**Kick-off memo: micro:bit robot buggy**

A supplier of classroom electronics wants a two-wheel robot buggy kit for the BBC micro:bit. Pupils build it in a lesson and program it; the teacher takes it apart for the next class. We plan 5,000 a year.

**What it must do**
- Carry a micro:bit and an HC-SR04 ranger, sold apart, 20 g together.
- Run at 0.4 m/s or more on a level floor, and climb a 10° ramp.
- Run on AA cells at 6 V, for 3 hours a set. Schools won't manage chargers.
- Survive pupils: a blocked wheel, reversed cells or a short across the pack must do no damage. A hand will press the micro:bit's free end up or down with 10 N.

**What it must fit**
- The schools' storage tray: 130 long, 150 wide, 85 mm high, cells in, micro:bit and ranger off.
- At most 350 g with cells.
- The micro:bit's edge: 52 wide, 1.6 thick, contacts at 1.27 mm pitch. The ranger: four pins at 2.54 mm.
- AA cells up to 14.5 × 50.5 mm.
- The push-on wheels schools already hold, of the common TT pattern: about 65 mm across, for a shaft 5.4 mm across and 3.6 mm over two flats.

**Build and spares**
- Pupils use small hand tools that fit in the box, and don't solder.
- The supplier will stock wearing parts for seven years after the last kit. We need to own their drawings, or buy standard sizes with a second source.
- Indoor use, dusty floors.

**Cost**
Works cost £16 a kit without cells, with tooling spread over four years.

**Means**
We have machining, press work, plastics moulding, printing and an assembly room. Regional suppliers do castings, extrusions, rubber, springs, circuit boards, plating, die-cut goods and catalogue hardware.

# The design

**What the wheels have to give**

I size the drive at the mass limit. With 350 g of buggy and 20 g of payload, a 10° ramp asks 0.37 × 9.81 × sin 10° × 0.033 / 2 = 0.010 N m at each wheel, on a wheel of 33 mm radius. That radius is close to the wheels the schools hold, so a swapped wheel leaves the buggy nearly level.

Two driven wheels and a passive third point steer by wheel speed alone. Four wheels would need a steering linkage or two more drives, and the cost aim rules both out. Continuous-rotation servos would be simple, but at their usual 60 rpm they give 0.2 m/s, half the target. So I use a brushed motor of size 130 with a reducer: 9,600 rpm free at 6 V, 1.2 A stalled.

At 48 to 1 the wheel turns at 200 rpm, which is 0.69 m/s free. At 120 to 1 it would be 0.28 m/s, too slow. At 24 to 1 the torque halves and little is left for the ramp.

At 48 to 1 the drive would stall at about 0.08 N m, more than the tyre can pass to the floor. I limit each motor to 0.2 V / 0.39 Ω = 0.51 A in the bridge. That leaves 0.08 × (0.51 − 0.16) / (1.2 − 0.16) = 0.027 N m, or 0.82 N at the tread. With about 1.2 N on each wheel, this already needs a friction of about 0.7. The ramp's 0.010 N m is half of the 0.02 that I rate the drive for.

**The board is the frame**

A moulded or folded chassis with a circuit board on top is the usual answer. It costs another tool and another part, and the board has to be there anyway. So the 1.6 mm FR4 main board carries everything.

The nose is its narrowest part, and it is loaded hardest when driven against a step: 1.6 N at floor level, 46 mm below the board, gives 74 N mm. The tongue at the caster holes is 24 − 4.4 = 19.6 mm wide, a section of 8.4 mm³, so the stress is 9 MPa. FR4 takes many times that.

The cells decide the rest of the layout. A 58 mm holder behind the board would make the buggy 160 mm long, and the tray allows 130. Four cells stacked two high on a deck over the electronics would reach about 89 mm, and the tray allows 85. Two flat holders side by side on a second board above the first reach 74.5 mm over the cells. Their weight lies just ahead of the axle, on the driven wheels.

The second board stands on 11 mm nylon pillars. The supply socket (7.3 mm) and the header that enters it (3.5 mm) take 10.8 mm of that. Both sit off centre, so they meet one way round only and there are no battery leads to swap.

The micro:bit's socket opens rearward under the deck. A hand pressing the card up with 10 N at its far end levers the socket about its front edge, 43.5 mm away. Four soldered legs, 2.5 and 7.5 mm from that edge, hold it. The rear ones take 26 N each, 43 MPa on 1.2 × 0.5 mm. Pressed down, it levers about its rear edge, and the front legs take 25 N each.

**Forty-eight to one in a standard outline**

A catalogue TT gear motor would need no tooling. But its insides can change without notice, and the supplier wants spares for seven years. I mould our own gears and cases, spread the tools over 10,000 drives a year, and buy the standard motor. I keep the catalogue outline and bolt holes (37.6 × 22.5 × 18.8 mm, holes 17.5 mm apart), so a bought unit can stand in.

The motor lies along the buggy, so one mesh turns the corner: 9 teeth drive a crown of 24. Then 12 drive 36, 16 drive 32, and 12 drive 36, all at module 0.5. The second gear runs loose on the output shaft; the crown and third gear share one steel pin. Two axes are enough.

The last mesh carries 0.027 / 0.009 = 3 N. On 2.3 mm of face, with a form factor of about 0.3, that is 9 MPa in the tooth, modest for acetal. At the unlimited stall it would be 26 MPa, so the current limit protects the gears too.

The shaft runs in greased bores in the ABS case. Ball bearings would cost more than the gears they carry. The outer bore sees about 5 N on 5.45 × 1.8 mm, 0.5 MPa at 0.06 m/s, which a plain bore can take.

Pinion, third and output gear are acetal; crown and second gear are PA6. Two meshes still run like on like and depend on grease. The right drive is the left one turned over about the motor's axis, so one set of tools serves both.

Each gearbox bolts to a stamped bracket of 1.5 mm steel, whose ears screw under the board.

**Wheels and nose**

The rims are ABS, pressed onto the shaft's flats with crush ribs, so there is no hub screw. The tyres are natural rubber over a sponge ring, held by 4 % stretch.

The nose rides on a 16 mm acetal ball snapped into a moulded cup. A swivel castor would swing round at each reversal and push the nose aside. Two 26 mm brass pillars set the ball's height.

At this volume the gears, cases, rims, cup and cell holders should pay for moulds. Cases, rims and holders are drafted and mostly 1 to 2 mm thick. The brass pillars are cut from hexagon bar.

**Current, leads and abuse**

With both motors blocked the buggy draws about 1.3 A. Three resettable fuses under the deck hold 1.5 A each: one between the two holders, and one between the two cells of each holder. Ribs in each holder keep a reversed cell off the plus rivet, and a transistor behind the deck's header blocks reversed supply. One slide switch cuts motors and logic. The motor leads run inward under the board to keyed plugs.

**Putting it together**

We build the gear motors. Into the outer case go pin, output gear, third gear, second gear, motor and, last, the crown, which meshes from the open side. Then come the inner case, strap and heat-shrink sleeve. We also rivet and solder the battery deck.

Pupils fit caster, pillars, drives, deck and wheels, then drop the cells in from above. Changing a gear later means cutting the sleeve and shrinking on a new one.

**Check against the memo**

- Tray: met. 115 × 135 × 74.5 mm in 130 × 150 × 85. A micro:bit left in adds about 20 mm behind the tyres.
- Mass: met, 310 g of 350 as the sum of the parts.
- Payload: met. The drive is sized with the 20 g on board.
- Speed: 0.69 m/s free, about 0.5 m/s estimated under load on fresh cells. On nearly flat cells, at 1 V each and with 0.15 V lost in the three fuses, it falls to 0.5 × 3.85 / 6 = 0.32 m/s at best, which misses the 0.4. To be tested. Before the gear moulds are ordered, the buyer has to say whether 0.4 m/s must last the whole three hours; if so, the reduction must come down to 48 × 0.32 / 0.4 = 38 to 1 or less, which takes torque and running time. The three hours have little to spare, so they must then be tested at the new ratio first. The teeth for it, and whether this motor still pulls them on flat cells, have to be worked out; the model still has 48 to 1.
- Ramp: torque met, 0.010 N m against 0.02. A full-power start on the ramp is to be tested for nose lift.
- Three hours: about 0.5 A on the level from roughly 1.7 A h gives 3.4 h. To be tested.
- 10 N on the card: the legs hold at 43 MPa, as even soft brass yields only at about 100, and the board takes 10 × 65 / 26 = 25 MPa at the nearest bracket screws, where FR4 bears over 300. Solder joints and socket housing are to be tested. If nobody holds the buggy, it tips or lifts first.
- Abuse: a blocked motor takes 1.3 W and should warm by about 45 K, to be tested. Reversed cells are blocked: the ribs stand 0.9 − 0.6 = 0.3 mm proud of the rivet. A short across the pack passes all three fuses, and a short across one holder passes the fuse between its cells. With only the fuse between the holders, that second short would pass none and could burn a pupil. The trip is to be tested with both shorts before release. The three fuses, at about 0.1 Ω each, take 3 × 0.1 × 0.5 = 0.15 V on the level. A short across a single cell still passes no fuse; against that the holders need a lid over cells and rivets, which isn't in the model yet.
- Interfaces: met in size; the push fit of the schools' own wheels is to be tested. Shaft 5.45 mm across and 3.58 over the flats; card slot 52.2 × 1.8 mm, contacts at 1.27 mm; ranger socket at 2.54 mm; cell cradles 14.5 mm across, with 53.4 mm for a 50.5 mm cell and its spring.
- Hand tools: met, with two sizes of cross-head screwdriver and a 5.5 mm spanner. The ranger plugs into a four-way socket on the nose, which we solder in at the works. With plated holes alone, someone at the school would have to solder four joints.
- Building in a lesson and taking apart for the next class: to be tested. Pupils drive 20 screws and 8 nuts. The crush ribs in the wheels and the inserts in the lock nuts lose grip with use, so the test has to show how many spares a kit needs.
- Dusty floors: to be tested. The gear cases are closed but not sealed.
- Spares: met for gears, cases and tyres, whose drawings are ours. The motor is a standard size, but its shaft end is knurled; a second source is to be confirmed, as for the edge socket and slide switch.
- Cost: not costed. Parts, labour and tooling over 20,000 kits have to be summed against the £16 before moulds are ordered. The board as frame, plain bores and the shared drive serve it.

Some weak spots stay open. With the wheels blocked, about 0.028 N m lifts the nose, barely above the limited torque; the sense resistors must go from 0.39 to 0.47 Ω, which gives 0.020 N m. The limit doesn't act on braking, so a sudden change from full reverse to full forward tips the buggy onto its tail; the program has to ramp it over 0.5 s. Pupils write that, so the ramp must come in ready-made code; the buyer has to say who supplies it. The caster cup stands only 4.7 mm off the floor and will catch on thresholds; if the buyer's are higher, it needs a larger ball. The crown mesh has an estimated contact ratio of 1.07 with the play taken up; if the first mouldings show less than 1, its teeth must change. There are no encoders, so a straight line depends on trimming the two speeds.

design.py (build123d, millimetres) builds the pieces and their assembly, and ends with product, the parts list, where each made piece names the folder of its shop programs. Its other words: bodies: what moves as one, the first standing still; joins: how the copies of a body hold; joints: a tree, each at 0 in the pose drawn; stops: copies that meet at the end of a range; couples: gears, screws, belts and cables; rolls: how it runs on the floor; cables: drawn only; order: each copy with the way it comes from, and how far; show: about six seconds of the product at work; along: threaded on before the wire is fixed; yearly: how many are made in a year; spec: the ratings, loads, sizes and flows of such a product; drives: what moves each axis; tools: tool points with their payload. Part 1 of 2:

FILE: design.py
"""Two-wheel micro:bit buggy on a circuit-board chassis. The nose points to -x; the origin lies on the floor under the axle."""
from math import acos, cos, pi, radians, sin, tan

from build123d import *


UP = (Align.CENTER, Align.CENTER, Align.MIN)
DOWN = (Align.CENTER, Align.CENTER, Align.MAX)
SIDES = (-1, 1)  # left, right
DRAFT = 1
FINE_DRAFT = 0.6  # ribs, bores and seats

# ---------------------------------------------------------------- tyre
TYRE_R = 33
TYRE_W = 28
TREAD_DEPTH = 0.7
TYRE_WALL = 2.2
TREAD_BLOCKS = 30
TREAD_GAP = 2.9  # degrees between two blocks
TREAD_ROWS = ((1, 3.8), (5.4, 8.1))  # each side of the middle
SHOULDER_FROM, SHOULDER_TO, SHOULDER_R = 9.6, 13.3, 31
SEAM_W, SEAM_H = 0.5, 0.2  # the ridge round the tread's middle
BEAD_W = 2.2
BEAD_GRIP = 1
LINER_D, LINER_BORE, LINER_W = 60, 48, 19  # sponge ring in the tyre

# ---------------------------------------------------------------- rim
WHEEL_Y = 53.6
RIM_W = 27
LIP_R, LIP_T = 26.3, 1.3
SEAT_R = 24.8
RIM_WALL = 1.4
WELL_R, WELL_Z = 21.5, 5.7  # the ring that the spokes stand on
SPOKES = 5
SPOKE_Z, SPOKE_T, SPOKE_TIP_Z, SPOKE_KNEE_R = 12.1, 2.2, 8.7, 17.5
SPOKE_ROOT_R, SPOKE_TIP_W, SPOKE_FILLET, SPOKE_CREASE = 10.6, 5.6, 2.8, 20
DIMPLE_R, DIMPLE_D = 13.3, 1.7
DISH_R, DISH_KNEE_Z, DISH_FLOOR_R, DISH_FLOOR_Z = 9.1, 6.9, 6.2, 3.5
CAP_R, CAP_Z = 4.65, 9.6
HUB_R, HUB_Z = 5, -15.6
RIB_T = 1.2
SOCKET_D, SOCKET_FLATS = 5.43, 3.65  # takes a TT gear motor's shaft
CRUSH_FLATS, CRUSH_PITCH, CRUSH_L = 3.38, 2.4, 6  # four crush ribs on the socket's flats
SPOKE_ANGLES = {-1: 86, 1: -73}  # each wheel's first spoke, about its own outward axis

# ---------------------------------------------------------------- gearbox: z is the output axis and points to the wheel, the motor lies at -x
AXLE_Z = TYRE_R
DRIVE_Y = 27.4
CASE_FRONT, CASE_REAR, CASE_W, CASE_T = -26.3, 11.3, 22.5, 18.8  # a TT gear motor's case
CASE_WALL, CASE_CORNER, CASE_EDGE = 1.2, 3, 0.8
CASE_FLOOR = CASE_T / 2 - CASE_WALL
BOLT_X, BOLT_PITCH, BOLT_HOLE = -20.5, 17.5, 3.1
NECK_END, NECK_R, NECK_T = -37.5, 11.1, 17.2
HOOK_X, HOOK_L, HOOK_W = -33.5, 2.8, 2.8  # the strap's hooks
LUG_X, LUG_W, LUG_T, LUG_HOLE = 14.3, 5.4, 3, 2.8
CASE_SCREW_X, CASE_SCREW_Y, CASE_SCREW_Z = 8.1, 8.05, -2.8
SPIGOT_D, SPIGOT_H = 3.6, -CASE_SCREW_Z - CASE_WALL
SHAFT_D, SHAFT_FLATS, SHAFT_OUT, SHAFT_CORE = 5.45, 3.58, 9, 1.8
JOURNAL_D, JOURNAL_BOSS_D = SHAFT_D + 0.2, 8  # the bores that the shaft runs in, greased
PIN_D, PIN_L, PIN_BORE, PIN_GRIP = 2, 18, 2.15, 0.03
PIN_SEAT, PIN_SPARE, PIN_FLOOR = 2.8, 1, 1  # an ISO 2338 pin, 17.5 to 18.5 long, bottoms in the outer seat and never in the inner
PIN_Z = CASE_FLOOR + PIN_SEAT - PIN_L
GRIP_RIB_Y, GRIP_RIB_W, GRIP_RIB_L, MOTOR_GRIP = 3.5, 0.8, 9, 0.03  # ribs in the neck press on the motor's flats

# 24/9 x 36/12 x 32/16 x 36/12 = 48 to 1
MODULE, PRESSURE_ANGLE, BACKLASH = 0.5, 20, 0.1
MOTOR_TEETH, CROWN_TEETH = 9, 24
SMALL_TEETH, LARGE_TEETH = 12, 36  # crown to second gear, and third gear to output
SECOND_TEETH, THIRD_TEETH = 16, 32
SHIFT, SECOND_SHIFT = 0.3, 0.4
CENTRE_TRIM = 0.1  # under load the gears stand apart by the play in their bores, so the pin stands closer
PIN_X = CENTRE_TRIM - MODULE * (SMALL_TEETH + LARGE_TEETH) / 2
GEAR_ROOM = 9.58  # radius kept free for the large wheels
END_FLOAT, BORE_LEAD = 0.1, 0.3
CROWN_Z = (-4.7, -4.3, -3.05, 1.9)  # hub, web, pinion, top
CROWN_TIPS = ((5.9, -2), (6.4, -1.87), (6.9, -1.95))  # radius and height; the contact ratio is 1.28, and 1.07 with 0.15 lost to play
CROWN_FLOAT = 0.02  # the teeth press the crown onto its boss, so it is meshed there
BACKING_L, BACKING_T, BACKING_GAP = 4, 1.1, 0.05  # a rib behind the mesh stops the crown rocking on its pin
SECOND_Z = (-3.4, -1.2, 1.4, 5.2)  # hub, wheel, pinion, top
THIRD_Z = (CROWN_Z[3] + END_FLOAT, 3.4, 5, CASE_FLOOR - END_FLOAT)
OUTPUT_Z = (SECOND_Z[3] + END_FLOAT, 5.5, 7.8, CASE_FLOOR - END_FLOAT)  # hub, wheel, hub, top
PIN_HUB_D, SHAFT_HUB_D = 5, 8.2
GATE_NOTCH_W, GATE_SINK = 2, 0.6  # a notch across the hubs of second and third gear keeps the gate's stub below the thrust face
PINION_X, PINION_L, PINION_BORE, PINION_RELIEF = -21.3, 5, 1.96, 0.05

# ---------------------------------------------------------------- motor of size 130
MOTOR_D, MOTOR_FLATS, CAN_L, MOTOR_CAP_L = 20, 15, 20, 5
MOTOR_BOSS_D, MOTOR_BOSS_H = 6, 1.6
MOTOR_SHAFT_D, MOTOR_SHAFT_OUT, MOTOR_SHAFT_L = 2, 9.5, 37
KNURL_D, KNURL_ROOT_D, KNURL_L, KNURL_TEETH = 2.16, 1.88, 3.5, 12  # under the pinion
MOTOR_END = CASE_FRONT - CAN_L - MOTOR_CAP_L
TAIL_D, TAIL_FLATS, TAIL_H = 10, 8.4, 2
MOTOR_TAG_Y, MOTOR_TAG_Z, MOTOR_TAG_L = 7, -5.8, 1.4
STRAP_T, STRAP_W, STRAP_BEND, STRAP_END, STRAP_WEB = 0.5, 9.2, 1, -27.2, 3.1
HOOK_PLAY = 0.3  # round each hook, so that a strap cut short still goes on
SLEEVE_WALL, SLEEVE_GRIP = 0.3, 0.15

# ---------------------------------------------------------------- boards
PCB = 1.6
BOARD_Z = AXLE_Z + 11.9
BOARD_TOP = BOARD_Z + PCB
BOARD_W, BOARD_REAR, BOARD_CORNER = 68, 20, 3
LOBE_X, LOBE_OUTER_R, LOBE_INNER_R = -76.3, 10.5, 5
TONGUE_X, TONGUE_W, TONGUE_R = -81.3, 24, 4.5
NOTCH_X, NOTCH_W = -69.6, 4.4
SPARE_HOLES = [(x, s * y) for x, y in ((-70, 21.5), (-14, 23.5)) for s in SIDES]
SPARE_HOLE_D = 3
PITCH = 2.54
CLIP_PADS = [(-78.4, (1.5 - k) * 2 * PITCH) for k in range(4)]  # for crocodile clips
CLIP_HOLE = 2.2
RANGER_PADS = [(-74.6, (1.5 - k) * PITCH) for k in range(4)]  # a socket for the four pins of an HC-SR04 ranger
RANGER_SOCKET_H = 8.5
HEADER_HOLE = 1
M2_CLEAR, M3_CLEAR = 2.2, 3.3

PORT_X, PORT_ROWS, PORT_COLUMNS = -62.3, 3, 8
MOTOR_HEADER_X, MOTOR_HEADER_Y = -54.3, 16.2
HEADER_PIN, HEADER_OUT, HEADER_TAIL = 0.64, 6, 3
TERMINAL_PITCH, TERMINAL_H, TERMINAL_FRONT, TERMINAL_BACK = 3.5, 8.5, 3.7, 3.3
TERMINAL_FLOOR, TERMINAL_WIRE_Z, TERMINAL_HOLE = 0.8, 2.8, 1.2
TERMINAL_TAIL = 3.5
TERMINALS = [(-60.6, s * 16.1) for s in SIDES]  # left motor, right motor
# The supply's block on the right edge is a socket for the deck's header. Both are surface-mounted, so no joint stands over the motor or under a cell,
# and off centre, so they meet one way round only
SUPPLY_X, SUPPLY_Y, SUPPLY_ROWS, SUPPLY_COLUMNS = -28.6, 28.2, 2, 3
SUPPLY_SOCKET_H, SUPPLY_BAR_Z, SUPPLY_FOOT, SUPPLY_LEAF = 7.3, 1, 3.7, 0.25
SWITCH_X, SWITCH_Y = -53.1, 29.7
SWITCH_L, SWITCH_W, SWITCH_H, SWITCH_TRAVEL, SWITCH_LEVER = 8.6, 4.4, 4.4, 2, 4
SWITCH_TAIL = PCB + 0.6  # cropped before soldering, to stand 1 clear of the motor's sleeve
SWITCH_PINS, SWITCH_PIN_HOLE, SWITCH_LEGS, SWITCH_LEG_HOLE = (-2, 0, 2), 0.9, (-4.1, 4.1), 1.5
EDGE_X, EDGE_L, EDGE_W, EDGE_H = 10, 9, 57, 7  # under the battery board
EDGE_CONTACTS, EDGE_PITCH, EDGE_TAIL, CARD_W, CARD_T = 40, 1.27, 2, 52.2, 1.8  # the micro:bit's edge
CARD_L, CARD_STOP = 42, 1.5
ANCHOR_X, ANCHOR_Y, ANCHOR_Z = (2.5, 7.5), 27.6, 4  # the socket's two hold-downs, each with two legs through the board behind the gearboxes
ANCHOR_W, ANCHOR_T, ANCHOR_TAIL, ANCHOR_HOLE = 1.2, 0.5, 2.8, 1.5
ANCHOR_PADS = [(EDGE_X + x, s * ANCHOR_Y) for s in SIDES for x in ANCHOR_X]
MOTOR_SOCKET_X, MOTOR_SOCKET_Y = -44, 5.5  # under the board
PH_L, PH_W, PH_H, PH_PITCH = 6, 7.9, 5.4, 2  # JST PH, two ways
PLUG_L, PLUG_W, PLUG_H, PLUG_IN, LEAD_D = 6.8, 5.8, 3.6, 4.6, 1.2
CONTACT_GRIP = 0.04  # of a plug in its socket, and of a header's pins in their bar

SENSE_OHMS = 0.39  # one under each bridge
MOTOR_AMPS = 0.2 / SENSE_OHMS  # the DRV8833 chops at 0.2 V across it

PILLAR_FLATS, PILLAR_CHAMFER, PILLAR_THREAD, PILLAR_DRILL = 4, 0.3, 2, 1.6
PILLAR_PITCH, PILLAR_MOUTH, PILLAR_TAPPED, PILLAR_DRILLED = 0.4, 2.3, 5.5, 7.5
DECK_PILLAR_L = 11
DECK_Z = BOARD_TOP + DECK_PILLAR_L
DECK_TOP = DECK_Z + PCB
DECK_X, DECK_SIZE, DECK_CORNER = -11.4, 65, 2.5

# ---------------------------------------------------------------- cell holder, for two AA cells
CELL_D, CELL_L = 14.3, 50.3
HOLDER_X, HOLDER_Y = -12.4, 16.2
HOLDER_L, HOLDER_W, HOLDER_H, HOLDER_CORNER = 58, 31.5, 15, 5
HOLDER_END, HOLDER_FLOOR, HOLDER_EDGE = 1.8, 1.1, 0.5
CELL_Y, CELL_Z, CRADLE_R = 7.4, HOLDER_FLOOR + CELL_D / 2, 7.25
WINDOW_W, WINDOW_Z = 15.5, 7
TAB_END, TAB_ANGLE = 25.2, 61  # the tabs hold IEC LR6 cells of 13.7 to 14.5
RECESS_D, RECESS_DEPTH, EYELET_HOLE = 7.6, 0.9, 3.1
SLOT_W, SLOT_H, SLOT_Z = 2, 5.5, 6.4
PIP_D, PIP_DEPTH, PIP_Z = 2, 0.3, 12.3  # the round mark over the slot
LEDGE_T, LEDGE_W, LEDGE_Y, LEDGE_PLAY = 0.9, 1, 3.8, 0.1  # two ribs under each contact seat it for riveting, and stand proud of the plus rivet against a reversed cell
HOLDER_SCREWS = (-24, 17)
CONTACT_X = HOLDER_L / 2 - HOLDER_END - 0.03  # where the strips lie on the drafted end walls
STRIP_T, STRIP_D = 0.3, 10.6
TAG_W, TAG_L, TAG_HOLE = 1.2, 11.3, 1.5
EYELET_D, EYELET_WALL, EYELET_FLANGE, EYELET_STAR = 3, 0.3, 3.8, 7
STAR_H = RECESS_DEPTH - 0.4  # the live stars lie below the wall, where nothing laid across it can bridge two
SPRING_D, SPRING_TIP_D, SPRING_WIRE, SPRING_COILS = 10, 5.6, 0.6, 3  # the last turn passes the rivet's flange with 0.3 a side, and bears within the 7 mm flat of an IEC LR6 cell
SPRING_PRESS = 0.2  # drawn into the cell; it is squeezed from 8 mm, and presses with 4 to 5 N
SPRING_L = 2 * CONTACT_X - 2 * STRIP_T - EYELET_WALL - CELL_L
DECK_PILLARS = [(HOLDER_X + x, s * HOLDER_Y) for s in SIDES for x in HOLDER_SCREWS]
TAG_PADS = [(HOLDER_X + end * (CONTACT_X - STRIP_T / 2), s * HOLDER_Y + t * CELL_Y) for s in SIDES for end in SIDES for t in SIDES]
FUSE_L, FUSE_W, FUSE_H = 4.6, 3.2, 0.8  # under the battery board
FUSES = [(-30.5, -HOLDER_Y), (5, 0), (-30.5, HOLDER_Y)]  # in the left holder, between the holders, in the right holder

# ---------------------------------------------------------------- caster
CASTER_X, CASTER_PITCH, CASTER_PILLAR_L = -71, 15, 26
BALL_D = 16
CUP_TOP = BOARD_Z - CASTER_PILLAR_L
CUP_D, CUP_H, CUP_ROOF, CUP_OPENING, CUP_SLOT, CUP_EDGE = 22.5, 14.2, 2.5, 10.4, 5, 2.1
CUP_SEAM_Z, CUP_RELEASE = CUP_TOP - CUP_H + CUP_EDGE, 18  # below the mould's seam the edge falls away faster than the bead spreads the jaws
CUP_BORE, CUP_MOUTH, CUP_MOUTH_Z, CUP_BEAD_X = 16.2, 15.4, 5.5, 5.5  # a bead in the middle of each jaw
CASTER_PILLARS = [(CASTER_X, s * CASTER_PITCH / 2) for s in SIDES]

# ---------------------------------------------------------------- motor bracket
BRACKET_T, BRACKET_BEND = 1.5, 1.5
BRACKET_TOP = BOARD_Z - AXLE_Z
BRACKET_W, BRACKET_FOOT_W, BRACKET_FOOT, BRACKET_KNEE = 26, 9, -13, 4
EAR_W, EAR_L, EAR_HOLE_Z, EAR_RELIEF, EAR_CORNER = 7.5, 12.5, 8, 1.6, 1.5
EAR_X, EAR_FROM = (BRACKET_W - EAR_W) / 2, BRACKET_TOP - BRACKET_T - BRACKET_BEND
BRACKET_Y = DRIVE_Y - CASE_T / 2
BRACKET_SCREWS = [(BOLT_X + t * EAR_X, s * (BRACKET_Y - EAR_HOLE_Z)) for s in SIDES for t in SIDES]


def lean(height, angle=FINE_DRAFT):
    """How far a drafted wall leans over a height."""
    return height * tan(radians(angle))


def polar(r, angle):
    return r * cos(angle), r * sin(angle)


def flatted(d, flats):
    """A circle with two flats, which face +y and -y."""
    with BuildSketch(mode=Mode.PRIVATE) as section:
        Circle(d / 2)
        Rectangle(d + 1, flats, mode=Mode.INTERSECT)
    return section.sketch


# ================================================================ wheel
def make_tyre():
    half, base = TYRE_W / 2, TYRE_R - TREAD_DEPTH
    inner, seat, lip = base - TYRE_WALL, SEAT_R - BEAD_GRIP, RIM_W / 2 - LIP_T
    crown = TREAD_ROWS[1][1]
    with BuildSketch(Plane.XZ) as carcass:
        with BuildLine():
            Line((base, 0), (base, crown))
            TangentArc((base, crown), (SHOULDER_R, SHOULDER_TO + 0.2), tangent=(0, 1))
            ThreePointArc((SHOULDER_R, SHOULDER_TO + 0.2), (28.7, half), (LIP_R + 0.05, lip + 0.9))
            Polyline((LIP_R + 0.05, lip + 0.9), (LIP_R + 0.05, lip), (seat, lip - 0.2), (seat, lip - BEAD_W), (LIP_R, lip - BEAD_W))
            ThreePointArc((LIP_R, lip - BEAD_W), (28.6, half - 2.7), (inner, crown))
            Polyline((inner, crown), (inner, 0), (base, 0))
        make_face()
        mirror(about=Plane.XZ)
        Polygon((base, -SEAM_W / 2), (base + SEAM_H, 0), (base, SEAM_W / 2), align=None)
    with BuildSketch(Plane.XZ) as blocks:
        for start, end in TREAD_ROWS:
            Polygon((base - 0.3, start - 0.2), (TYRE_R, start + 0.1), (TYRE_R, end - 0.1), (base - 0.3, end + 0.2), align=None)
        with BuildLine():
            ThreePointArc((TYRE_R - 0.1, SHOULDER_FROM), (TYRE_R - 0.5, 11.5), (SHOULDER_R + 0.8, SHOULDER_TO))
            Polyline((SHOULDER_R + 0.8, SHOULDER_TO), (SHOULDER_R - 0.2, SHOULDER_TO), (base - 0.6, SHOULDER_FROM - 0.3), (TYRE_R - 0.1, SHOULDER_FROM))
        make_face()
        mirror(about=Plane.XZ)
    with BuildPart() as row:
        revolve(blocks.sketch, Axis.Z, 360 / TREAD_BLOCKS - TREAD_GAP)
    with BuildPart() as tyre:
        revolve(carcass.sketch, Axis.Z)
        with PolarLocations(0, TREAD_BLOCKS, start_angle=TREAD_GAP / 2):
            add(row.part)
    return tyre.part


def make_tyre_liner():
    with BuildPart() as liner:
        with BuildSketch():
            Circle(LINER_D / 2)
            Circle(LINER_BORE / 2, mode=Mode.SUBTRACT)
        extrude(amount=LINER_W / 2, both=True)
    return liner.part


# The spokes' underside, from the dish out to the ring in the barrel
SPOKE_UNDERSIDE = [(DISH_R + 1, SPOKE_Z - SPOKE_T), (SPOKE_KNEE_R - 1, SPOKE_Z - SPOKE_T - 0.3), (WELL_R, WELL_Z)]


def make_rim():
    half, bore = RIM_W / 2, SEAT_R - RIM_WALL
    well, lip = WELL_R + RIM_WALL, half - LIP_T
    with BuildSketch(Plane.XZ) as barrel:
        Polygon((WELL_R, WELL_Z), (WELL_R + 0.3, -3), (bore - 0.1, -8), (bore + 0.1, 0.5 - half), (bore + 0.6, -half), (LIP_R - 0.3, -half),
                (LIP_R, 0.3 - half), (LIP_R, -lip), (SEAT_R, 0.2 - lip), (SEAT_R, -7.6), (well + 0.3, -2.6), (well + 0.1, WELL_Z - 1), (SEAT_R, WELL_Z + 0.6),
                (SEAT_R, lip - 0.2), (LIP_R, lip), (LIP_R, half), (SEAT_R + 0.2, half), (SEAT_R - 0.3, half - 0.5),
                (bore + 0.1, half - 0.5), (bore - 0.1, WELL_Z + 1.7), (WELL_R + 0.2, WELL_Z + 0.9), align=None)
        fillet(barrel.vertices().group_by(Axis.Y)[-1], 0.3)
        fillet(barrel.vertices().filter_by_position(Axis.Y, half - 0.6, half - 0.4), 0.6)
    with BuildSketch(Plane.XZ) as hub:
        Polygon((0, HUB_Z), (HUB_R - 0.8, HUB_Z), (HUB_R - 0.3, HUB_Z + 0.5), (HUB_R, DISH_FLOOR_Z - 1.6), (DISH_FLOOR_R + 1.1, DISH_FLOOR_Z - 1.6),
                SPOKE_UNDERSIDE[0], (DISH_R + 0.6, SPOKE_Z - 0.5), (DISH_R, SPOKE_Z), (DISH_R - 1.1, DISH_KNEE_Z), (DISH_FLOOR_R, DISH_FLOOR_Z),
                (CAP_R + 0.15, DISH_FLOOR_Z), (CAP_R, CAP_Z), (0, CAP_Z), align=None)
        fillet([v for v in hub.vertices() if abs(v.X - CAP_R) < 0.01], 0.5)
        fillet([v for v in hub.vertices() if abs(v.Y - DISH_KNEE_Z) < 0.01], 12)
    with BuildSketch(Plane.XZ) as dome:
        with BuildLine():
            Line((DISH_R, SPOKE_Z), (SPOKE_KNEE_R, SPOKE_Z))
            TangentArc((SPOKE_KNEE_R, SPOKE_Z), (bore + 0.4, SPOKE_TIP_Z), tangent=polar(1, -radians(SPOKE_CREASE)))
            Polyline((bore + 0.4, SPOKE_TIP_Z), (bore + 0.4, WELL_Z + 1), *SPOKE_UNDERSIDE[::-1], (DISH_R, SPOKE_Z))
        make_face()
    with BuildSketch(Plane.XY.offset(WELL_Z - 1)) as star:
        tip = Vector(SEAT_R + 1, SPOKE_TIP_W / 2)
        corners = [Vector(tip.X, -tip.Y), tip, Vector(polar(SPOKE_ROOT_R + 0.6, pi / SPOKES))]
        Polygon(*[c.rotate(Axis.Z, k * 360 / SPOKES) for k in range(SPOKES) for c in corners], align=None)
        fillet([v for v in star.vertices() if Vector(v.X, v.Y).length < SPOKE_KNEE_R], SPOKE_FILLET)
    with BuildPart() as spokes:
        revolve(dome.sketch, Axis.Z)
        extrude(star.sketch, amount=RIM_W / 2, taper=2, mode=Mode.INTERSECT)
    with BuildPart() as rib:  # behind each spoke
        with BuildSketch(Plane.XZ):
            Polygon((HUB_R - 0.6, -4), (WELL_R + 0.8, 0), (WELL_R + 0.8, WELL_Z + 0.6), (SPOKE_KNEE_R, SPOKE_Z - 1.5), (DISH_R + 0.6, SPOKE_Z - 1.5),
                    (DISH_FLOOR_R + 0.8, DISH_FLOOR_Z - 0.8), (HUB_R - 0.6, DISH_FLOOR_Z - 0.8), align=None)
        extrude(amount=RIB_T, both=True)
        with BuildSketch(Plane.XY.offset(SPOKE_Z)):
            Rectangle(3 * LIP_R, RIB_T + 0.1)
        extrude(amount=-SPOKE_Z - 5, taper=FINE_DRAFT, mode=Mode.INTERSECT)
    with BuildPart() as rim:
        revolve(barrel.sketch, Axis.Z)
        revolve(hub.sketch, Axis.Z)
        add(spokes.part)
        with PolarLocations(0, SPOKES):
            add(rib.part)
        with PolarLocations(DIMPLE_R, SPOKES):
            with Locations((0, 0, SPOKE_Z)):
                Cone(DIMPLE_D / 4, DIMPLE_D / 2, 0.5, align=DOWN, mode=Mode.SUBTRACT)
        floor = DRIVE_Y + CASE_T / 2 + SHAFT_OUT - WHEEL_Y  # the shaft's end stops here
        extrude(Plane.XY.offset(HUB_Z) * flatted(SOCKET_D, SOCKET_FLATS), amount=floor - HUB_Z, mode=Mode.SUBTRACT)
        with BuildSketch(Plane.XY.offset(floor)):
            with GridLocations(CRUSH_PITCH, CRUSH_FLATS + 1, 2, 2):
                RegularPolygon(0.5, 4)
        extrude(amount=-CRUSH_L)
        extrude(Plane.XY.offset(HUB_Z) * flatted(SOCKET_D + 1, SOCKET_FLATS + 1), amount=0.5, taper=45, mode=Mode.SUBTRACT)
        extrude(Plane.XY.offset(floor) * flatted(SOCKET_D - 0.9, SOCKET_FLATS - 0.1), amount=CAP_Z - 2 - floor, taper=FINE_DRAFT, mode=Mode.SUBTRACT)
    return rim.part


# ================================================================ gears
def involute(angle):
    return tan(angle) - angle


def half_tooth(teeth, shift, r):
    """Half the angle that an involute tooth takes at radius r."""
    alpha, pitch_r = radians(PRESSURE_ANGLE), MODULE * teeth / 2
    thickness = MODULE * (pi / 2 + 2 * shift * tan(alpha)) - BACKLASH / 2
    return thickness / (2 * pitch_r) + involute(alpha) - involute(acos(min(pitch_r * cos(alpha) / r, 1)))


def spur(teeth, shift, z, relief=0):
    """A spur gear's outline at height z, with a tooth on +x."""
    pitch_r = MODULE * teeth / 2
    tip, root = pitch_r + MODULE * (1 + shift) - relief, pitch_r - MODULE * (1.25 - shift)
    start = max(pitch_r * cos(radians(PRESSURE_ANGLE)), root)
    radii = (start, (start + tip) / 2, tip)
    foot = half_tooth(teeth, shift, root)
    flanks = [[polar(r, s * half_tooth(teeth, shift, r)) for r in radii] for s in SIDES]
    with BuildLine(mode=Mode.PRIVATE) as tooth:
        for s, flank in zip(SIDES, flanks):
            ThreePointArc(*flank)
            if start > root:
                Line(polar(root, s * foot), flank[0])
        ThreePointArc(flanks[0][2], (tip, 0), flanks[1][2])
        ThreePointArc(polar(root, foot), polar(root, pi / teeth), polar(root, 2 * pi / teeth - foot))
    with BuildSketch(Plane.XY.offset(z), mode=Mode.PRIVATE) as outline:
        make_face([edge.rotate(Axis.Z, 360 * k / teeth) for k in range(teeth) for edge in tooth.edges()])
    return outline.sketch


def make_motor_pinion():
    with BuildPart() as pinion:
        extrude(spur(MOTOR_TEETH, SHIFT, 0, PINION_RELIEF), amount=PINION_L, dir=(0, 0, 1))
        Cylinder(PINION_BORE / 2, PINION_L, align=UP, mode=Mode.SUBTRACT)
        Cone(PINION_BORE / 2 + 0.2, PINION_BORE / 2, 0.3, align=UP, mode=Mode.SUBTRACT)
    return pinion.part


def crown_section(r, tip_z):
    """A crown tooth at radius r: the rack that the motor's pinion rolls on there."""
    rolling = r * MOTOR_TEETH / CROWN_TEETH
    slope = tan(acos(MODULE * MOTOR_TEETH / 2 * cos(radians(PRESSURE_ANGLE)) / rolling))
    middle = pi * r / CROWN_TEETH - rolling * half_tooth(MOTOR_TEETH, SHIFT, rolling) - BACKLASH / 2
    foot, tip = (middle + (-z - rolling) * slope for z in (CROWN_Z[2], tip_z))
    with BuildSketch(Plane.YZ.offset(r), mode=Mode.PRIVATE) as section:
        Polygon((-foot, CROWN_Z[2]), (foot, CROWN_Z[2]), (tip, tip_z), (-tip, tip_z), align=None)
    return section.sketch


def gear_bore(d, bottom, top):
    """A running bore with a lead-in at each end."""
    with BuildPart(mode=Mode.PRIVATE) as bore:
        with BuildSketch(Plane.XZ):
            Polygon((0, bottom), (d / 2 + 0.2, bottom), (d / 2, bottom + BORE_LEAD), (d / 2, top - BORE_LEAD), (d / 2 + 0.2, top), (0, top), align=None)
        revolve(axis=Axis.Z)
    return bore.part


def make_crown_gear():
    hub, web, pinion, top = CROWN_Z
    with BuildPart() as tooth:
        loft([crown_section(r, z) for r, z in CROWN_TIPS], ruled=True)
    with BuildPart() as gear:
        with Locations((0, 0, hub)):
            Cylinder(PIN_HUB_D / 2, web - hub, align=UP)
        with Locations((0, 0, web)):
            Cylinder(CROWN_TIPS[-1][0] + 0.15, pinion - web, align=UP)
        with PolarLocations(0, CROWN_TEETH):
            add(tooth.part)
        extrude(spur(SMALL_TEETH, SHIFT, pinion), amount=top - pinion, dir=(0, 0, 1))
        add(gear_bore(PIN_BORE, hub, top), mode=Mode.SUBTRACT)
    return gear.part


def compound_gear(levels, wheel_teeth, wheel_shift, pinion_teeth, pinion_shift, hub_d, bore_d):
    hub, wheel, pinion, top = levels
    with BuildPart() as gear:
        with Locations((0, 0, hub)):
            Cylinder(hub_d / 2, wheel - hub, align=UP)
        extrude(spur(wheel_teeth, -wheel_shift, wheel), amount=pinion - wheel, dir=(0, 0, 1))
        extrude(spur(pinion_teeth, pinion_shift, pinion), amount=top - pinion, dir=(0, 0, 1))
        add(gear_bore(bore_d, hub, top), mode=Mode.SUBTRACT)
        with BuildSketch(Plane.YZ):
            with Locations((0, hub)):
                Trapezoid(GATE_NOTCH_W, GATE_SINK, 80, align=(Align.CENTER, Align.MIN))
        extrude(amount=hub_d / 2, mode=Mode.SUBTRACT)
    return gear.part


def make_second_gear():
    return compound_gear(SECOND_Z, LARGE_TEETH, SHIFT, SECOND_TEETH, SECOND_SHIFT, SHAFT_HUB_D, JOURNAL_D)


def make_third_gear():
    return compound_gear(THIRD_Z, THIRD_TEETH, SECOND_SHIFT, SMALL_TEETH, SHIFT, PIN_HUB_D, PIN_BORE)


def make_output_gear():
    hub, wheel, wheel_top, top = OUTPUT_Z
    end, journal = CASE_T / 2 + SHAFT_OUT, CASE_T / 2 + 0.8
    with BuildPart() as gear:
        Cylinder(SHAFT_D / 2, 2 * journal)
        extrude(flatted(SHAFT_D, SHAFT_FLATS), amount=end, both=True)  # a TT gear motor's shaft
        chamfer(gear.edges().group_by(Axis.Z)[0] + gear.edges().group_by(Axis.Z)[-1], 0.3)
        with Locations((0, 0, hub)):
            Cylinder(SHAFT_HUB_D / 2, top - hub, align=UP)
        extrude(spur(LARGE_TEETH, -SHIFT, wheel), amount=wheel_top - wheel, dir=(0, 0, 1))
        with BuildSketch(Plane.XZ):
            Polygon((0, -end), (SHAFT_CORE / 2 + 0.1, -end), (SHAFT_CORE / 2 - 0.1, 0), (SHAFT_CORE / 2 + 0.1, end), (0, end), align=None)
        revolve(axis=Axis.Z, mode=Mode.SUBTRACT)
    return gear.part


# ================================================================ gearbox case: each half stands on its parting face
BOLTS = [(BOLT_X, s * BOLT_PITCH / 2) for s in SIDES]
CASE_SCREWS = [(CASE_SCREW_X, s * CASE_SCREW_Y) for s in SIDES]


def case_plan(inset):
    with BuildSketch(mode=Mode.PRIVATE) as plan:
        with Locations(((CASE_FRONT + CASE_REAR) / 2, 0)):
            Rectangle(CASE_REAR - CASE_FRONT - 2 * inset, CASE_W - 2 * inset)
        fillet(plan.vertices().group_by(Axis.X)[-1], CASE_CORNER - inset)
        fillet(plan.vertices().group_by(Axis.X)[0], CASE_WALL + 0.4 - inset)
    return plan.sketch


def case_outside(outer):
    """The solid form of a half, with all that is seen from outside."""
    with BuildPart() as neck:
        extrude(Plane.YZ.offset(NECK_END - 1) * flatted(2 * NECK_R, NECK_T), amount=CASE_FRONT - NECK_END + 3)
        with BuildSketch():
            with Locations((NECK_END, 0)):
                Rectangle(20, 2 * CASE_W, align=(Align.MIN, Align.CENTER))
        extrude(amount=CASE_T, taper=DRAFT, mode=Mode.INTERSECT)
    with BuildPart() as half:
        extrude(case_plan(0), amount=CASE_T / 2, taper=DRAFT)
        fillet(half.edges().group_by(Axis.Z)[-1], CASE_EDGE)
        add(neck.part)
        with BuildSketch(Plane.XZ):  # hook: a ramp toward the motor's end, a square face behind
            foot = NECK_T / 2 - 0.3
            Polygon((HOOK_X, foot), (HOOK_X + HOOK_L, foot), (HOOK_X + HOOK_L, NECK_T / 2 + STRAP_T), (HOOK_X + 1.4, NECK_T / 2 + STRAP_T), (HOOK_X, NECK_T / 2), align=None)
        extrude(amount=HOOK_W / 2, both=True)
        with BuildSketch():
            with Locations((LUG_X - 1.5, 0)):
                SlotCenterToCenter(3, LUG_W)
            with Locations((LUG_X, 0)):
                Circle(LUG_HOLE / 2, mode=Mode.SUBTRACT)
        extrude(amount=LUG_T / 2)
        if outer:
            with Locations((0, 0, CASE_T / 2)):
                Cylinder(JOURNAL_BOSS_D / 2, 0.6, align=UP)
            with Locations((PIN_X, 0, CASE_T / 2)):
                Cone(2.1, 2, PIN_SEAT + PIN_FLOOR - CASE_WALL, align=UP)  # closes the pin's seat
        else:
            with Locations(*[(x, y, -CASE_SCREW_Z) for x, y in CASE_SCREWS]):
                Cone(2, 2 + lean(CASE_T / 2), CASE_T / 2, align=UP, mode=Mode.SUBTRACT)
    return half.part


def boss(d, bottom, reach=(0, 0)):
    """A drafted boss that hangs from a half's floor; reach: how far it runs on in x and y, into the walls."""
    with BuildPart(mode=Mode.PRIVATE) as post:
        with BuildSketch(Plane.XY.offset(CASE_FLOOR)):
            if any(reach):
                with Locations((reach[0] / 2, reach[1] / 2)):
                    RectangleRounded(d + abs(reach[0]), d + abs(reach[1]), d / 2 - 0.1)
            else:
                Circle(d / 2)
        extrude(amount=bottom - CASE_FLOOR, taper=DRAFT)
    return post.part


def case_half(outer):
    bulkhead = CASE_FRONT + CASE_WALL
    with BuildPart() as room:
        extrude(case_plan(CASE_WALL), amount=CASE_FLOOR, taper=DRAFT)
        for side, bolt, screw in zip(SIDES, BOLTS, CASE_SCREWS):
            with Locations(bolt):
                add(boss(BOLT_HOLE + 2.4, 0, (0, 3 * side)), mode=Mode.SUBTRACT)
            with Locations(screw):
                add(boss(3.9 if outer else 6.4, 0 if outer else SPIGOT_H, (3, 3 * side)), mode=Mode.SUBTRACT)
        if not outer:
            add(boss(JOURNAL_BOSS_D + 0.4, END_FLOAT - SECOND_Z[0]), mode=Mode.SUBTRACT)
            with Locations((PIN_X, 0)):
                add(boss(PIN_HUB_D, CROWN_FLOAT - CROWN_Z[0]), mode=Mode.SUBTRACT)
            with BuildSketch(Plane.XY.offset(CASE_FLOOR)):
                with Locations((PIN_X - CROWN_TIPS[1][0], 0)):
                    SlotOverall(BACKING_L, BACKING_T, rotation=90)
            extrude(amount=BACKING_GAP - CROWN_Z[1] - CASE_FLOOR, taper=FINE_DRAFT, mode=Mode.SUBTRACT)
    with BuildPart() as cradle:
        extrude(Plane.YZ.offset(NECK_END - 1) * flatted(MOTOR_D + 0.2, MOTOR_FLATS + 0.2), amount=CASE_FRONT - NECK_END + 2)
        with BuildSketch():
            with Locations((CASE_FRONT + 0.06, 0)):
                Rectangle(20, 2 * CASE_W, align=(Align.MAX, Align.CENTER))
        extrude(amount=CASE_T, taper=FINE_DRAFT, mode=Mode.INTERSECT)
        with Locations(*[((NECK_END + CASE_FRONT) / 2, s * GRIP_RIB_Y, MOTOR_FLATS / 2 - MOTOR_GRIP) for s in SIDES]):
            Box(GRIP_RIB_L, GRIP_RIB_W, CASE_WALL, align=UP, mode=Mode.SUBTRACT)
    with BuildPart() as half:
        add(case_outside(outer))
        add(room.part, mode=Mode.SUBTRACT)
        add(cradle.part, mode=Mode.SUBTRACT)
        with Locations(Location((bulkhead, 0, 0), (0, 90, 0))):
            Cylinder(MOTOR_BOSS_D / 2 + 0.05, 3 * CASE_WALL, mode=Mode.SUBTRACT)
        with Locations(*BOLTS):
            Cone(BOLT_HOLE / 2 + lean(CASE_T / 2), BOLT_HOLE / 2, CASE_T / 2, align=UP, mode=Mode.SUBTRACT)
        Cone(JOURNAL_D / 2 + lean(CASE_T / 2, DRAFT), JOURNAL_D / 2 - lean(1, DRAFT), CASE_T / 2 + 1, align=UP, mode=Mode.SUBTRACT)
        with Locations((PIN_X, 0)):
            Cylinder((PIN_D - PIN_GRIP) / 2, PIN_Z + PIN_L if outer else PIN_SPARE - PIN_Z, align=UP, mode=Mode.SUBTRACT)
            with Locations((0, 0, CASE_FLOOR if outer else CROWN_FLOAT - CROWN_Z[0])):
                Cone(PIN_D / 2 + 0.2, (PIN_D - PIN_GRIP) / 2, 0.3, align=UP, mode=Mode.SUBTRACT)
        with Locations(*CASE_SCREWS):
            if outer:
                Cone(SPIGOT_D / 2 - lean(SPIGOT_H, DRAFT), SPIGOT_D / 2, SPIGOT_H, align=DOWN)  # stands in the other half's corner
            r = 0.8 if outer else 1.1  # pilot and clearance hole
            with Locations((0, 0, CASE_FLOOR)):
                Cone(r + lean(SPIGOT_H + 1), r - lean(CASE_FLOOR - 1), CASE_FLOOR + SPIGOT_H, align=DOWN, mode=Mode.SUBTRACT)
        if outer:
            with Locations((0, 0, CASE_FLOOR)):
                Cone(GEAR_ROOM + lean(CASE_FLOOR + SPIGOT_H), GEAR_ROOM, CASE_FLOOR + SPIGOT_H, align=DOWN, mode=Mode.SUBTRACT)
    return half.part


def make_outer_case():
    return case_half(True)


def make_inner_case():
    return case_half(False)


def make_gear_pin():
    with BuildPart() as pin:
        Cylinder(PIN_D / 2, PIN_L, align=UP)
        chamfer(pin.edges().filter_by(GeomType.CIRCLE), 0.2)
    return pin.part


# ================================================================ motor: its front face lies on z = 0, the shaft points to +z
def make_motor_can():
    with BuildPart() as can:
        extrude(flatted(MOTOR_D, MOTOR_FLATS), amount=-CAN_L)
        fillet(can.edges().group_by(Axis.Z)[-1], 0.6)
        Cylinder(MOTOR_BOSS_D / 2, MOTOR_BOSS_H, align=UP)
        with Locations((0, 0, -0.8)):
            Cylinder(6.7, CAN_L, align=DOWN, mode=Mode.SUBTRACT)  # between the two magnets
        extrude(Plane.XY.offset(-CAN_L) * flatted(MOTOR_D - 1.2, MOTOR_FLATS - 1.2), amount=4, mode=Mode.SUBTRACT)
        Cylinder(MOTOR_SHAFT_D / 2 + 0.02, 3 * MOTOR_BOSS_H, mode=Mode.SUBTRACT)
    return can.part


def make_motor_cap():
    end = -CAN_L - MOTOR_CAP_L
    with BuildPart() as cap:
        extrude(Plane.XY.offset(end) * flatted(MOTOR_D, MOTOR_FLATS), amount=MOTOR_CAP_L)
        extrude(Plane.XY.offset(end) * flatted(TAIL_D, TAIL_FLATS), amount=-TAIL_H)
        chamfer(cap.edges().group_by(Axis.Z)[0], 0.3)
        extrude(Plane.XY.offset(end + 1) * flatted(MOTOR_D - 2.4, MOTOR_FLATS - 2.4), amount=MOTOR_CAP_L, mode=Mode.SUBTRACT)
        with Locations(*[(s * MOTOR_TAG_Y, MOTOR_TAG_Z, end) for s in SIDES]):
            Box(1.2, 0.4, MOTOR_TAG_L, align=DOWN)  # solder tags
        with Locations((0, 0, end - TAIL_H)):
            Cylinder(2, 0.5, align=UP, mode=Mode.SUBTRACT)
            Cylinder(MOTOR_SHAFT_D / 2 + 0.02, MOTOR_CAP_L, align=UP, mode=Mode.SUBTRACT)
    return cap.part


def make_motor_rotor():
    with BuildPart() as rotor:
        with Locations((0, 0, MOTOR_SHAFT_OUT)):
            Cylinder(MOTOR_SHAFT_D / 2, MOTOR_SHAFT_L, align=DOWN)
        chamfer(rotor.edges().filter_by(GeomType.CIRCLE), 0.2)
        with Locations((0, 0, MOTOR_SHAFT_OUT - 0.5)):
            Cylinder(KNURL_D, KNURL_L, align=DOWN, mode=Mode.SUBTRACT)
        with BuildSketch(Plane.XY.offset(MOTOR_SHAFT_OUT - 0.5)):
            Polygon(*[polar((KNURL_ROOT_D if k % 2 else KNURL_D) / 2, pi * k / KNURL_TEETH) for k in range(2 * KNURL_TEETH)], align=None)
        extrude(amount=-KNURL_L)
        with BuildSketch(Plane.XY.offset(-4)):
            Circle(6.3)
            with PolarLocations(5, 3):
                Rectangle(4, 1.6, mode=Mode.SUBTRACT)
        extrude(amount=-11)  # three poles
        with Locations((0, 0, -2)):
            Cylinder(4.6, 15, align=DOWN)  # winding
        with Locations((0, 0, -0.9)):
            Cylinder(2, CAN_L + MOTOR_CAP_L - 2, align=DOWN)  # thrust washer and commutator
    return rotor.part


def strap_flat_end():
    """The part of the strap that lies on the motor's cap; x runs across the strap."""
    with BuildSketch(mode=Mode.PRIVATE) as end:
        Rectangle(STRAP_W, NECK_T - 2 * STRAP_BEND)
        add(flatted(TAIL_D + 0.2 + 2 * STRAP_WEB, NECK_T - 2 * STRAP_BEND - 0.8))
        add(flatted(TAIL_D + 0.2, TAIL_FLATS + 0.2), mode=Mode.SUBTRACT)
    return end.sketch


def make_motor_strap():
    """Lies on the motor's cap at z = 0; the legs run to +z."""
    leg = STRAP_END - MOTOR_END
    with BuildPart() as strap:
        with BuildSketch(Plane.YZ) as bent:
            with Locations((0, -STRAP_T)):
                Rectangle(NECK_T + 2 * STRAP_T, leg + STRAP_T, align=(Align.CENTER, Align.MIN))
            fillet(bent.vertices().group_by(Axis.Y)[0], STRAP_BEND + STRAP_T)
            with Locations((0, leg)):
                RectangleRounded(NECK_T, 2 * leg, STRAP_BEND, mode=Mode.SUBTRACT)
        extrude(amount=STRAP_W / 2, both=True)
        extrude(flatted(TAIL_D + 0.2, TAIL_FLATS + 0.2), amount=-STRAP_T, mode=Mode.SUBTRACT)
        extrude(strap_flat_end(), amount=STRAP_T, dir=(0, 0, -1))
        with Locations((0, 0, HOOK_X + HOOK_L / 2 - MOTOR_END)):
            Box(HOOK_W + 2 * HOOK_PLAY, 2 * NECK_T, HOOK_L + 2 * HOOK_PLAY, mode=Mode.SUBTRACT)
    return strap.part


def sleeve_form(grow):
    """The shape that the sleeve shrinks onto, grown by a wall; in the gearbox's frame."""
    neck, can, end = NECK_R - SLEEVE_GRIP + grow, MOTOR_D / 2 + 0.1 + grow, MOTOR_END + 0.3
    with BuildPart(mode=Mode.PRIVATE) as form:
        with BuildSketch():
            with BuildLine():
                Polyline((NECK_END, neck), (CASE_FRONT - 0.1, neck), (CASE_FRONT - 0.1, 0), (end, 0), (end, can), (NECK_END - 4, can))
                Spline((NECK_END - 4, can), (NECK_END, neck), tangents=((1, 0), (1, 0)))
            make_face()
        revolve(axis=Axis.X)
        Box(-3 * MOTOR_END, 2 * CASE_W, NECK_T + 2 * (STRAP_T + grow), mode=Mode.INTERSECT)
    return form.part


def make_motor_sleeve():
    with BuildPart() as sleeve:
        add(sleeve_form(SLEEVE_WALL))
        add(sleeve_form(0), mode=Mode.SUBTRACT)
    return sleeve.part


def bracket_leg():
    half = BRACKET_W / 2
    tab, relief = half - EAR_W - EAR_RELIEF, EAR_FROM - EAR_RELIEF
    side = [(BRACKET_FOOT_W / 2, BRACKET_FOOT), (half, BRACKET_KNEE), (half, EAR_FROM), (half - EAR_W, EAR_FROM), (half - EAR_W, relief), (tab, relief), (tab, BRACKET_TOP - 0.1)]
    with BuildSketch(mode=Mode.PRIVATE) as leg:
        Polygon(*side, *[(-x, y) for x, y in side[::-1]], align=None)
        fillet([v for v in leg.vertices() if v.Y < BRACKET_KNEE + 0.1 or v.Y > EAR_FROM + 0.1], EAR_CORNER)
        fillet([v for v in leg.vertices() if abs(v.Y - relief) < 0.01], EAR_RELIEF / 2 - 0.05)
    return leg.sketch


def make_motor_bracket():
    """The leg lies on the gearbox at z = 0; y points up, and the ears fold to +z."""
    with BuildPart() as ear:
        with BuildSketch(Plane.YZ):
            with Locations((EAR_FROM, BRACKET_T + BRACKET_BEND)):
                Circle(BRACKET_T + BRACKET_BEND)
                Circle(BRACKET_BEND, mode=Mode.SUBTRACT)
                Rectangle(EAR_L, EAR_L, align=(Align.MIN, Align.MAX), mode=Mode.INTERSECT)
            with Locations((BRACKET_TOP, BRACKET_T + BRACKET_BEND)):
                Rectangle(BRACKET_T, EAR_L - BRACKET_T - BRACKET_BEND, align=(Align.MAX, Align.MIN))
        extrude(amount=EAR_W / 2, both=True)
        fillet(ear.edges().filter_by(Axis.Y).group_by(Axis.Z)[-1], EAR_CORNER)
        with Locations(Location((0, BRACKET_TOP, EAR_HOLE_Z), (90, 0, 0))):
            Cylinder(M3_CLEAR / 2, 3 * BRACKET_T, mode=Mode.SUBTRACT)
    with BuildPart() as bracket:
        extrude(bracket_leg(), amount=BRACKET_T, dir=(0, 0, 1))
        with Locations(*[(0, y) for _, y in BOLTS]):
            Hole(BOLT_HOLE / 2)
        with Locations(*[(s * EAR_X, 0) for s in SIDES]):
            add(ear.part)
    return bracket.part


# ================================================================ caster
def cup_outside():
    """The cup's solid form, widest at the mould's seam."""
    bottom, r = CUP_TOP - CUP_H, CUP_D / 2
    with BuildPart(mode=Mode.PRIVATE) as form:
        with BuildSketch(Plane.XZ):
            with BuildLine():
                Polyline((r - CUP_EDGE, bottom), (0, bottom), (0, CUP_TOP), (r - lean(CUP_TOP - CUP_SEAM_Z, DRAFT), CUP_TOP), (r, CUP_SEAM_Z))
                TangentArc((r, CUP_SEAM_Z), (r - CUP_EDGE, bottom), tangent=(-lean(1, CUP_RELEASE), -1))
            make_face()
        revolve(axis=Axis.Z)
    return form.part


def make_caster_cup():
    """z = 0 is the floor."""
    bottom, ceiling, r = CUP_TOP - CUP_H, CUP_TOP - CUP_ROOF, CUP_D / 2
    with BuildPart() as pads:  # four ribs that the ball bears on
        with BuildSketch(Plane.XY.offset(ceiling)):
            with PolarLocations((CUP_OPENING + CUP_BORE) / 4 + 0.4, 4, start_angle=45):
                Rectangle((CUP_BORE - CUP_OPENING) / 2 + 0.6, 1.4)
        extrude(amount=-3, taper=DRAFT)
        with Locations((0, 0, BALL_D / 2)):
            Sphere(BALL_D / 2 + 0.03, mode=Mode.SUBTRACT)
    with BuildPart() as cup:
        add(cup_outside())
        with BuildSketch(Plane.XZ):
            Polygon((0, CUP_TOP), (CUP_OPENING / 2, CUP_TOP), (CUP_OPENING / 2, ceiling), (CUP_MOUTH / 2 - 0.2, ceiling), (CUP_MOUTH / 2 - 0.1, BALL_D / 2 + 3.5),
                    (CUP_BORE / 2, BALL_D / 2 + 1), (CUP_BORE / 2, BALL_D / 2 - 0.8), (CUP_MOUTH / 2, CUP_MOUTH_Z), (CUP_MOUTH / 2 + 0.5, bottom), (0, bottom), align=None)
        revolve(axis=Axis.Z, mode=Mode.SUBTRACT)
        with BuildSketch(Plane.XY.offset(bottom)):  # no bead beside the slots, where the jaws can't give
            Circle(CUP_BORE / 2)
            Rectangle(2 * CUP_BEAD_X, CUP_D, mode=Mode.INTERSECT)
        extrude(amount=BALL_D / 2 - bottom, mode=Mode.SUBTRACT)
        with BuildSketch(Plane.XZ) as slot:
            mouth = CUP_SLOT / 2 + lean(CUP_H, DRAFT)
            Polygon((-CUP_SLOT / 2, ceiling), (-mouth, bottom), (-r, bottom - 0.01), (-r, 0), (r, 0), (r, bottom - 0.01), (mouth, bottom), (CUP_SLOT / 2, ceiling), align=None)
            fillet(slot.vertices().group_by(Axis.Y)[-1], 1)
            fillet([v for v in slot.vertices() if abs(abs(v.X) - mouth) < 0.01], CUP_EDGE - 0.1)
        extrude(amount=CUP_D, both=True, mode=Mode.SUBTRACT)
        add(pads.part)
        with Locations(*[(0, y, ceiling) for _, y in CASTER_PILLARS]):
            Cylinder(M2_CLEAR / 2, CUP_ROOF, align=UP, mode=Mode.SUBTRACT)
    return cup.part


def make_caster_ball():
    with BuildPart() as ball:
        Sphere(BALL_D / 2)
    return ball.part


def hexagon_post(flats, length, edge):
    """A length of hexagon bar with its corners turned off at both ends."""
    with BuildPart(mode=Mode.PRIVATE) as post:
        Cylinder(flats / 2 + edge + 0.1, length, align=UP)
        chamfer(post.edges().filter_by(GeomType.CIRCLE), edge + 0.15)
        with BuildSketch():
            RegularPolygon(flats / 2, 6, major_radius=False)
        extrude(amount=length, mode=Mode.INTERSECT)
    return post.part


def make_caster_pillar():
    with BuildPart() as pillar:
        add(hexagon_post(PILLAR_FLATS, CASTER_PILLAR_L, PILLAR_CHAMFER))
        with Locations(Location((0, 0, 0)), Location((0, 0, CASTER_PILLAR_L), (180, 0, 0))):
            Cone(PILLAR_MOUTH / 2, 0, PILLAR_MOUTH / 2, align=UP, mode=Mode.SUBTRACT)
            Cylinder(PILLAR_THREAD / 2, PILLAR_TAPPED, align=UP, mode=Mode.SUBTRACT)
            Cylinder(PILLAR_DRILL / 2, PILLAR_DRILLED, align=UP, mode=Mode.SUBTRACT)
            with Locations((0, 0, PILLAR_DRILLED)):
                Cone(PILLAR_DRILL / 2, 0, 0.3 * PILLAR_DRILL, align=UP, mode=Mode.SUBTRACT)
    return pillar.part

def make_deck_pillar():
    with BuildPart() as pillar:
        add(hexagon_post(PILLAR_FLATS, DECK_PILLAR_L, PILLAR_CHAMFER))
        Cylinder(PILLAR_THREAD / 2, DECK_PILLAR_L, align=UP, mode=Mode.SUBTRACT)
    return pillar.part


# ================================================================ cell holder
TAB_FROM = WINDOW_W / 2


def tab_room():
    """What lies under the four tabs, down through the floor's windows."""
    wall, tip = CELL_Y + CRADLE_R, Vector(CELL_Y, CELL_Z) + Vector(polar(CRADLE_R, radians(TAB_ANGLE)))
    with BuildPart(mode=Mode.PRIVATE) as room:
        with BuildSketch(Plane.YZ.offset(TAB_FROM)):
            with BuildLine():
                Polyline(tip, (tip.X - lean(tip.Y, DRAFT), 0), (wall + lean(CELL_Z), 0), (wall, CELL_Z))
                RadiusArc((wall, CELL_Z), tip, -CRADLE_R)
            make_face()
        extrude(amount=TAB_END - TAB_FROM, dir=(1, 0, 0))
        mirror(about=Plane.YZ)
        mirror(about=Plane.XZ)
    return room.part


def holder_end_openings():
    """The rear wall's two rivet recesses, and the slot and the mark between them."""
    with BuildPart(mode=Mode.PRIVATE) as openings:
        with Locations(*[Location((HOLDER_L / 2, s * CELL_Y, CELL_Z), (0, 90, 0)) for s in SIDES]):
            Cone(RECESS_D / 2 - 0.1, RECESS_D / 2, RECESS_DEPTH, align=DOWN)
            Cylinder(EYELET_HOLE / 2, HOLDER_END + 0.2, align=DOWN)
        with Locations((HOLDER_L / 2, 0, SLOT_Z)):
            Box(HOLDER_END + 0.2, SLOT_W, SLOT_H, align=(Align.MAX, Align.CENTER, Align.CENTER))
        with Locations(Location((HOLDER_L / 2, 0, PIP_Z), (0, 90, 0))):
            Cone(PIP_D / 2 - PIP_DEPTH, PIP_D / 2, PIP_DEPTH, align=DOWN)
    return openings.part


def make_cell_holder():
    half, wall, inside = HOLDER_W / 2, CELL_Y + CRADLE_R, HOLDER_L / 2 - HOLDER_END
    tab_r = half - lean(CELL_Z) - CELL_Y
    with BuildPart() as end:
        with BuildSketch(Plane.YZ.offset(HOLDER_L / 2)) as outline:
            Trapezoid(HOLDER_W, HOLDER_H, 90 - FINE_DRAFT, align=(Align.CENTER, Align.MIN))
            fillet(outline.vertices().group_by(Axis.Y)[-1], HOLDER_CORNER)
        extrude(amount=-HOLDER_END - 1)
        fillet(end.faces().sort_by(Axis.X)[-1].edges().sort_by(Axis.Z)[1:], HOLDER_EDGE)
        with BuildSketch(Plane.XZ):
            Polygon((0, 0), (inside - lean(CELL_Z), 0), (inside + lean(2 * HOLDER_H - CELL_Z), 2 * HOLDER_H), (0, 2 * HOLDER_H), align=None)
        extrude(amount=HOLDER_W, both=True, mode=Mode.SUBTRACT)
    with BuildPart() as ledge:
        with BuildSketch(Plane.XY.offset(HOLDER_FLOOR)):
            with Locations(*[(CONTACT_X, s * CELL_Y + t * LEDGE_Y) for s in SIDES for t in SIDES]):
                Rectangle(2 * LEDGE_T, LEDGE_W)
        extrude(amount=CELL_Z - HOLDER_FLOOR, taper=FINE_DRAFT)
        with BuildSketch(Plane.YZ):
            with Locations(*[(s * CELL_Y, CELL_Z) for s in SIDES]):
                Circle(STRIP_D / 2 + LEDGE_PLAY)
        extrude(amount=HOLDER_L / 2, mode=Mode.SUBTRACT)
    with BuildPart() as side:
        with BuildSketch(Plane.YZ):
            centre, angle = Vector(CELL_Y, CELL_Z), radians(TAB_ANGLE)
            inner, outer = centre + Vector(polar(CRADLE_R, angle)), centre + Vector(polar(tab_r, angle))
            with BuildLine():
                Polyline((wall, CELL_Z), (wall - lean(CELL_Z), 0), (half, 0), (CELL_Y + tab_r, CELL_Z))
                RadiusArc((CELL_Y + tab_r, CELL_Z), outer, -tab_r)
                Line(outer, inner)
                RadiusArc(inner, (wall, CELL_Z), CRADLE_R)
            make_face()
        extrude(amount=inside + 0.5, both=True)
        with BuildSketch(Plane.XZ) as cuts:  # the window, and the slits that free the tabs from the end walls
            top, flare, round_from = outer.Y + 0.1, lean(HOLDER_H - WINDOW_Z, 2), outer.Y - 1.2
            Polygon((0, WINDOW_Z), (TAB_FROM, WINDOW_Z), (TAB_FROM + flare, round_from), (TAB_FROM + flare + 1, top), (TAB_END - flare - 1, top), (TAB_END - flare, round_from),
                    (TAB_END, CELL_Z), (HOLDER_L, CELL_Z), (HOLDER_L, 2 * HOLDER_H), (0, 2 * HOLDER_H), align=None)
            fillet([v for v in cuts.vertices() if abs(v.Y - round_from) < 0.01], 1.6)
            fillet([v for v in cuts.vertices() if abs(v.X - TAB_FROM) < 0.01], 0.8)
            mirror(about=Plane.YZ)
        extrude(amount=HOLDER_W, both=True, mode=Mode.SUBTRACT)
    with BuildPart() as holder:
        add(end.part)
        add(side.part)
        mirror(end.part, about=Plane.YZ)
        mirror(side.part, about=Plane.XZ)
        with PolarLocations(0, 2):
            add(ledge.part)
        Box(HOLDER_L - HOLDER_END, HOLDER_W - 1, HOLDER_FLOOR, align=UP)
        with BuildSketch(Plane.XY.offset(HOLDER_FLOOR)):
            with Locations((sum(HOLDER_SCREWS) / 2, 0)):
                Rectangle(HOLDER_SCREWS[1] - HOLDER_SCREWS[0] - 8, 1)
        extrude(amount=4.8, taper=FINE_DRAFT)  # rib between the cells
        add(tab_room(), mode=Mode.SUBTRACT)
        with Locations(*[(x, 0) for x in HOLDER_SCREWS]):
            Cylinder(M2_CLEAR / 2, HOLDER_FLOOR, align=UP, mode=Mode.SUBTRACT)
        with Locations(*[(end * (CONTACT_X - 0.5), s * CELL_Y) for end in SIDES for s in SIDES]):
            Box(1.04, TAG_W + 0.3, HOLDER_FLOOR, align=UP, mode=Mode.SUBTRACT)  # the tags' pins pass here
        with PolarLocations(0, 2):
            add(holder_end_openings(), mode=Mode.SUBTRACT)
    return holder.part


def tag_outline():
    with BuildSketch(mode=Mode.PRIVATE) as outline:
        Circle(STRIP_D / 2)
        Rectangle(TAG_W, TAG_L, align=(Align.CENTER, Align.MAX))
        fillet([v for v in outline.vertices() if abs(v.X) < TAG_W], 0.4)
    return outline.sketch


def make_terminal_tag():
    with BuildPart() as tag:
        extrude(tag_outline(), amount=STRIP_T, dir=(0, 0, 1))
        Hole(EYELET_HOLE / 2)
    return tag.part


def make_contact_spring():
    """A cone of wire; the first half turn and the last turn lie flat."""
    turns = [k / 12 for k in range(12 * SPRING_COILS + 1)]
    radii = [(SPRING_D - SPRING_WIRE + t / SPRING_COILS * (SPRING_TIP_D - SPRING_D)) / 2 for t in turns]
    heights = [SPRING_WIRE / 2 + min(max((t - 0.5) / (SPRING_COILS - 1.5), 0), 1) * (SPRING_L + SPRING_PRESS - SPRING_WIRE) for t in turns]
    with BuildPart() as spring:
        with BuildLine() as wire:
            Spline(*[(*polar(r, 2 * pi * t), z) for t, r, z in zip(turns, radii, heights)])
        with BuildSketch(Plane(wire.line @ 0, z_dir=wire.line % 0)):
            Circle(SPRING_WIRE / 2)
        sweep(is_frenet=True)
    return spring.part


def make_eyelet():
    """As set: the flange bears on z = 0, and the far end is split into a star of six."""
    grip, r = STRIP_T + HOLDER_L / 2 - RECESS_DEPTH - CONTACT_X, EYELET_D / 2
    with BuildPart() as eyelet:
        with BuildSketch(Plane.XZ):
            with BuildLine():
                Polyline((r, -grip), (r, 0), (EYELET_FLANGE / 2, 0), (EYELET_FLANGE / 2, EYELET_WALL), (r - EYELET_WALL, EYELET_WALL), (r - EYELET_WALL, -grip))
                ThreePointArc((r - EYELET_WALL, -grip), ((r - EYELET_WALL + EYELET_STAR / 2) / 2, -grip - STAR_H), (EYELET_STAR / 2, -grip))
                Line((EYELET_STAR / 2, -grip), (r, -grip))
            make_face()
        revolve(axis=Axis.Z)
        with BuildSketch(Plane.XY.offset(-grip)):
            with PolarLocations(r + 0.1, 6):
                Polygon((0, 0), (2.5, -0.6), (2.5, 0.6), align=None)
        extrude(amount=-2, mode=Mode.SUBTRACT)
    return eyelet.part


def make_cell():
    with BuildPart() as cell:
        Cylinder(CELL_D / 2, CELL_L - 1.2, align=UP)
        fillet(cell.edges().filter_by(GeomType.CIRCLE), 0.5)
        Cylinder(2.55, CELL_L, align=UP)
    return cell.part


# ================================================================ boards: x and y as in the product
def grid(x, y, rows, columns):
    return [(x + (i - (rows - 1) / 2) * PITCH, y + ((columns - 1) / 2 - k) * PITCH) for i in range(rows) for k in range(columns)]


def terminal_pins(x, y):
    return [(x, y + s * TERMINAL_PITCH / 2) for s in SIDES]
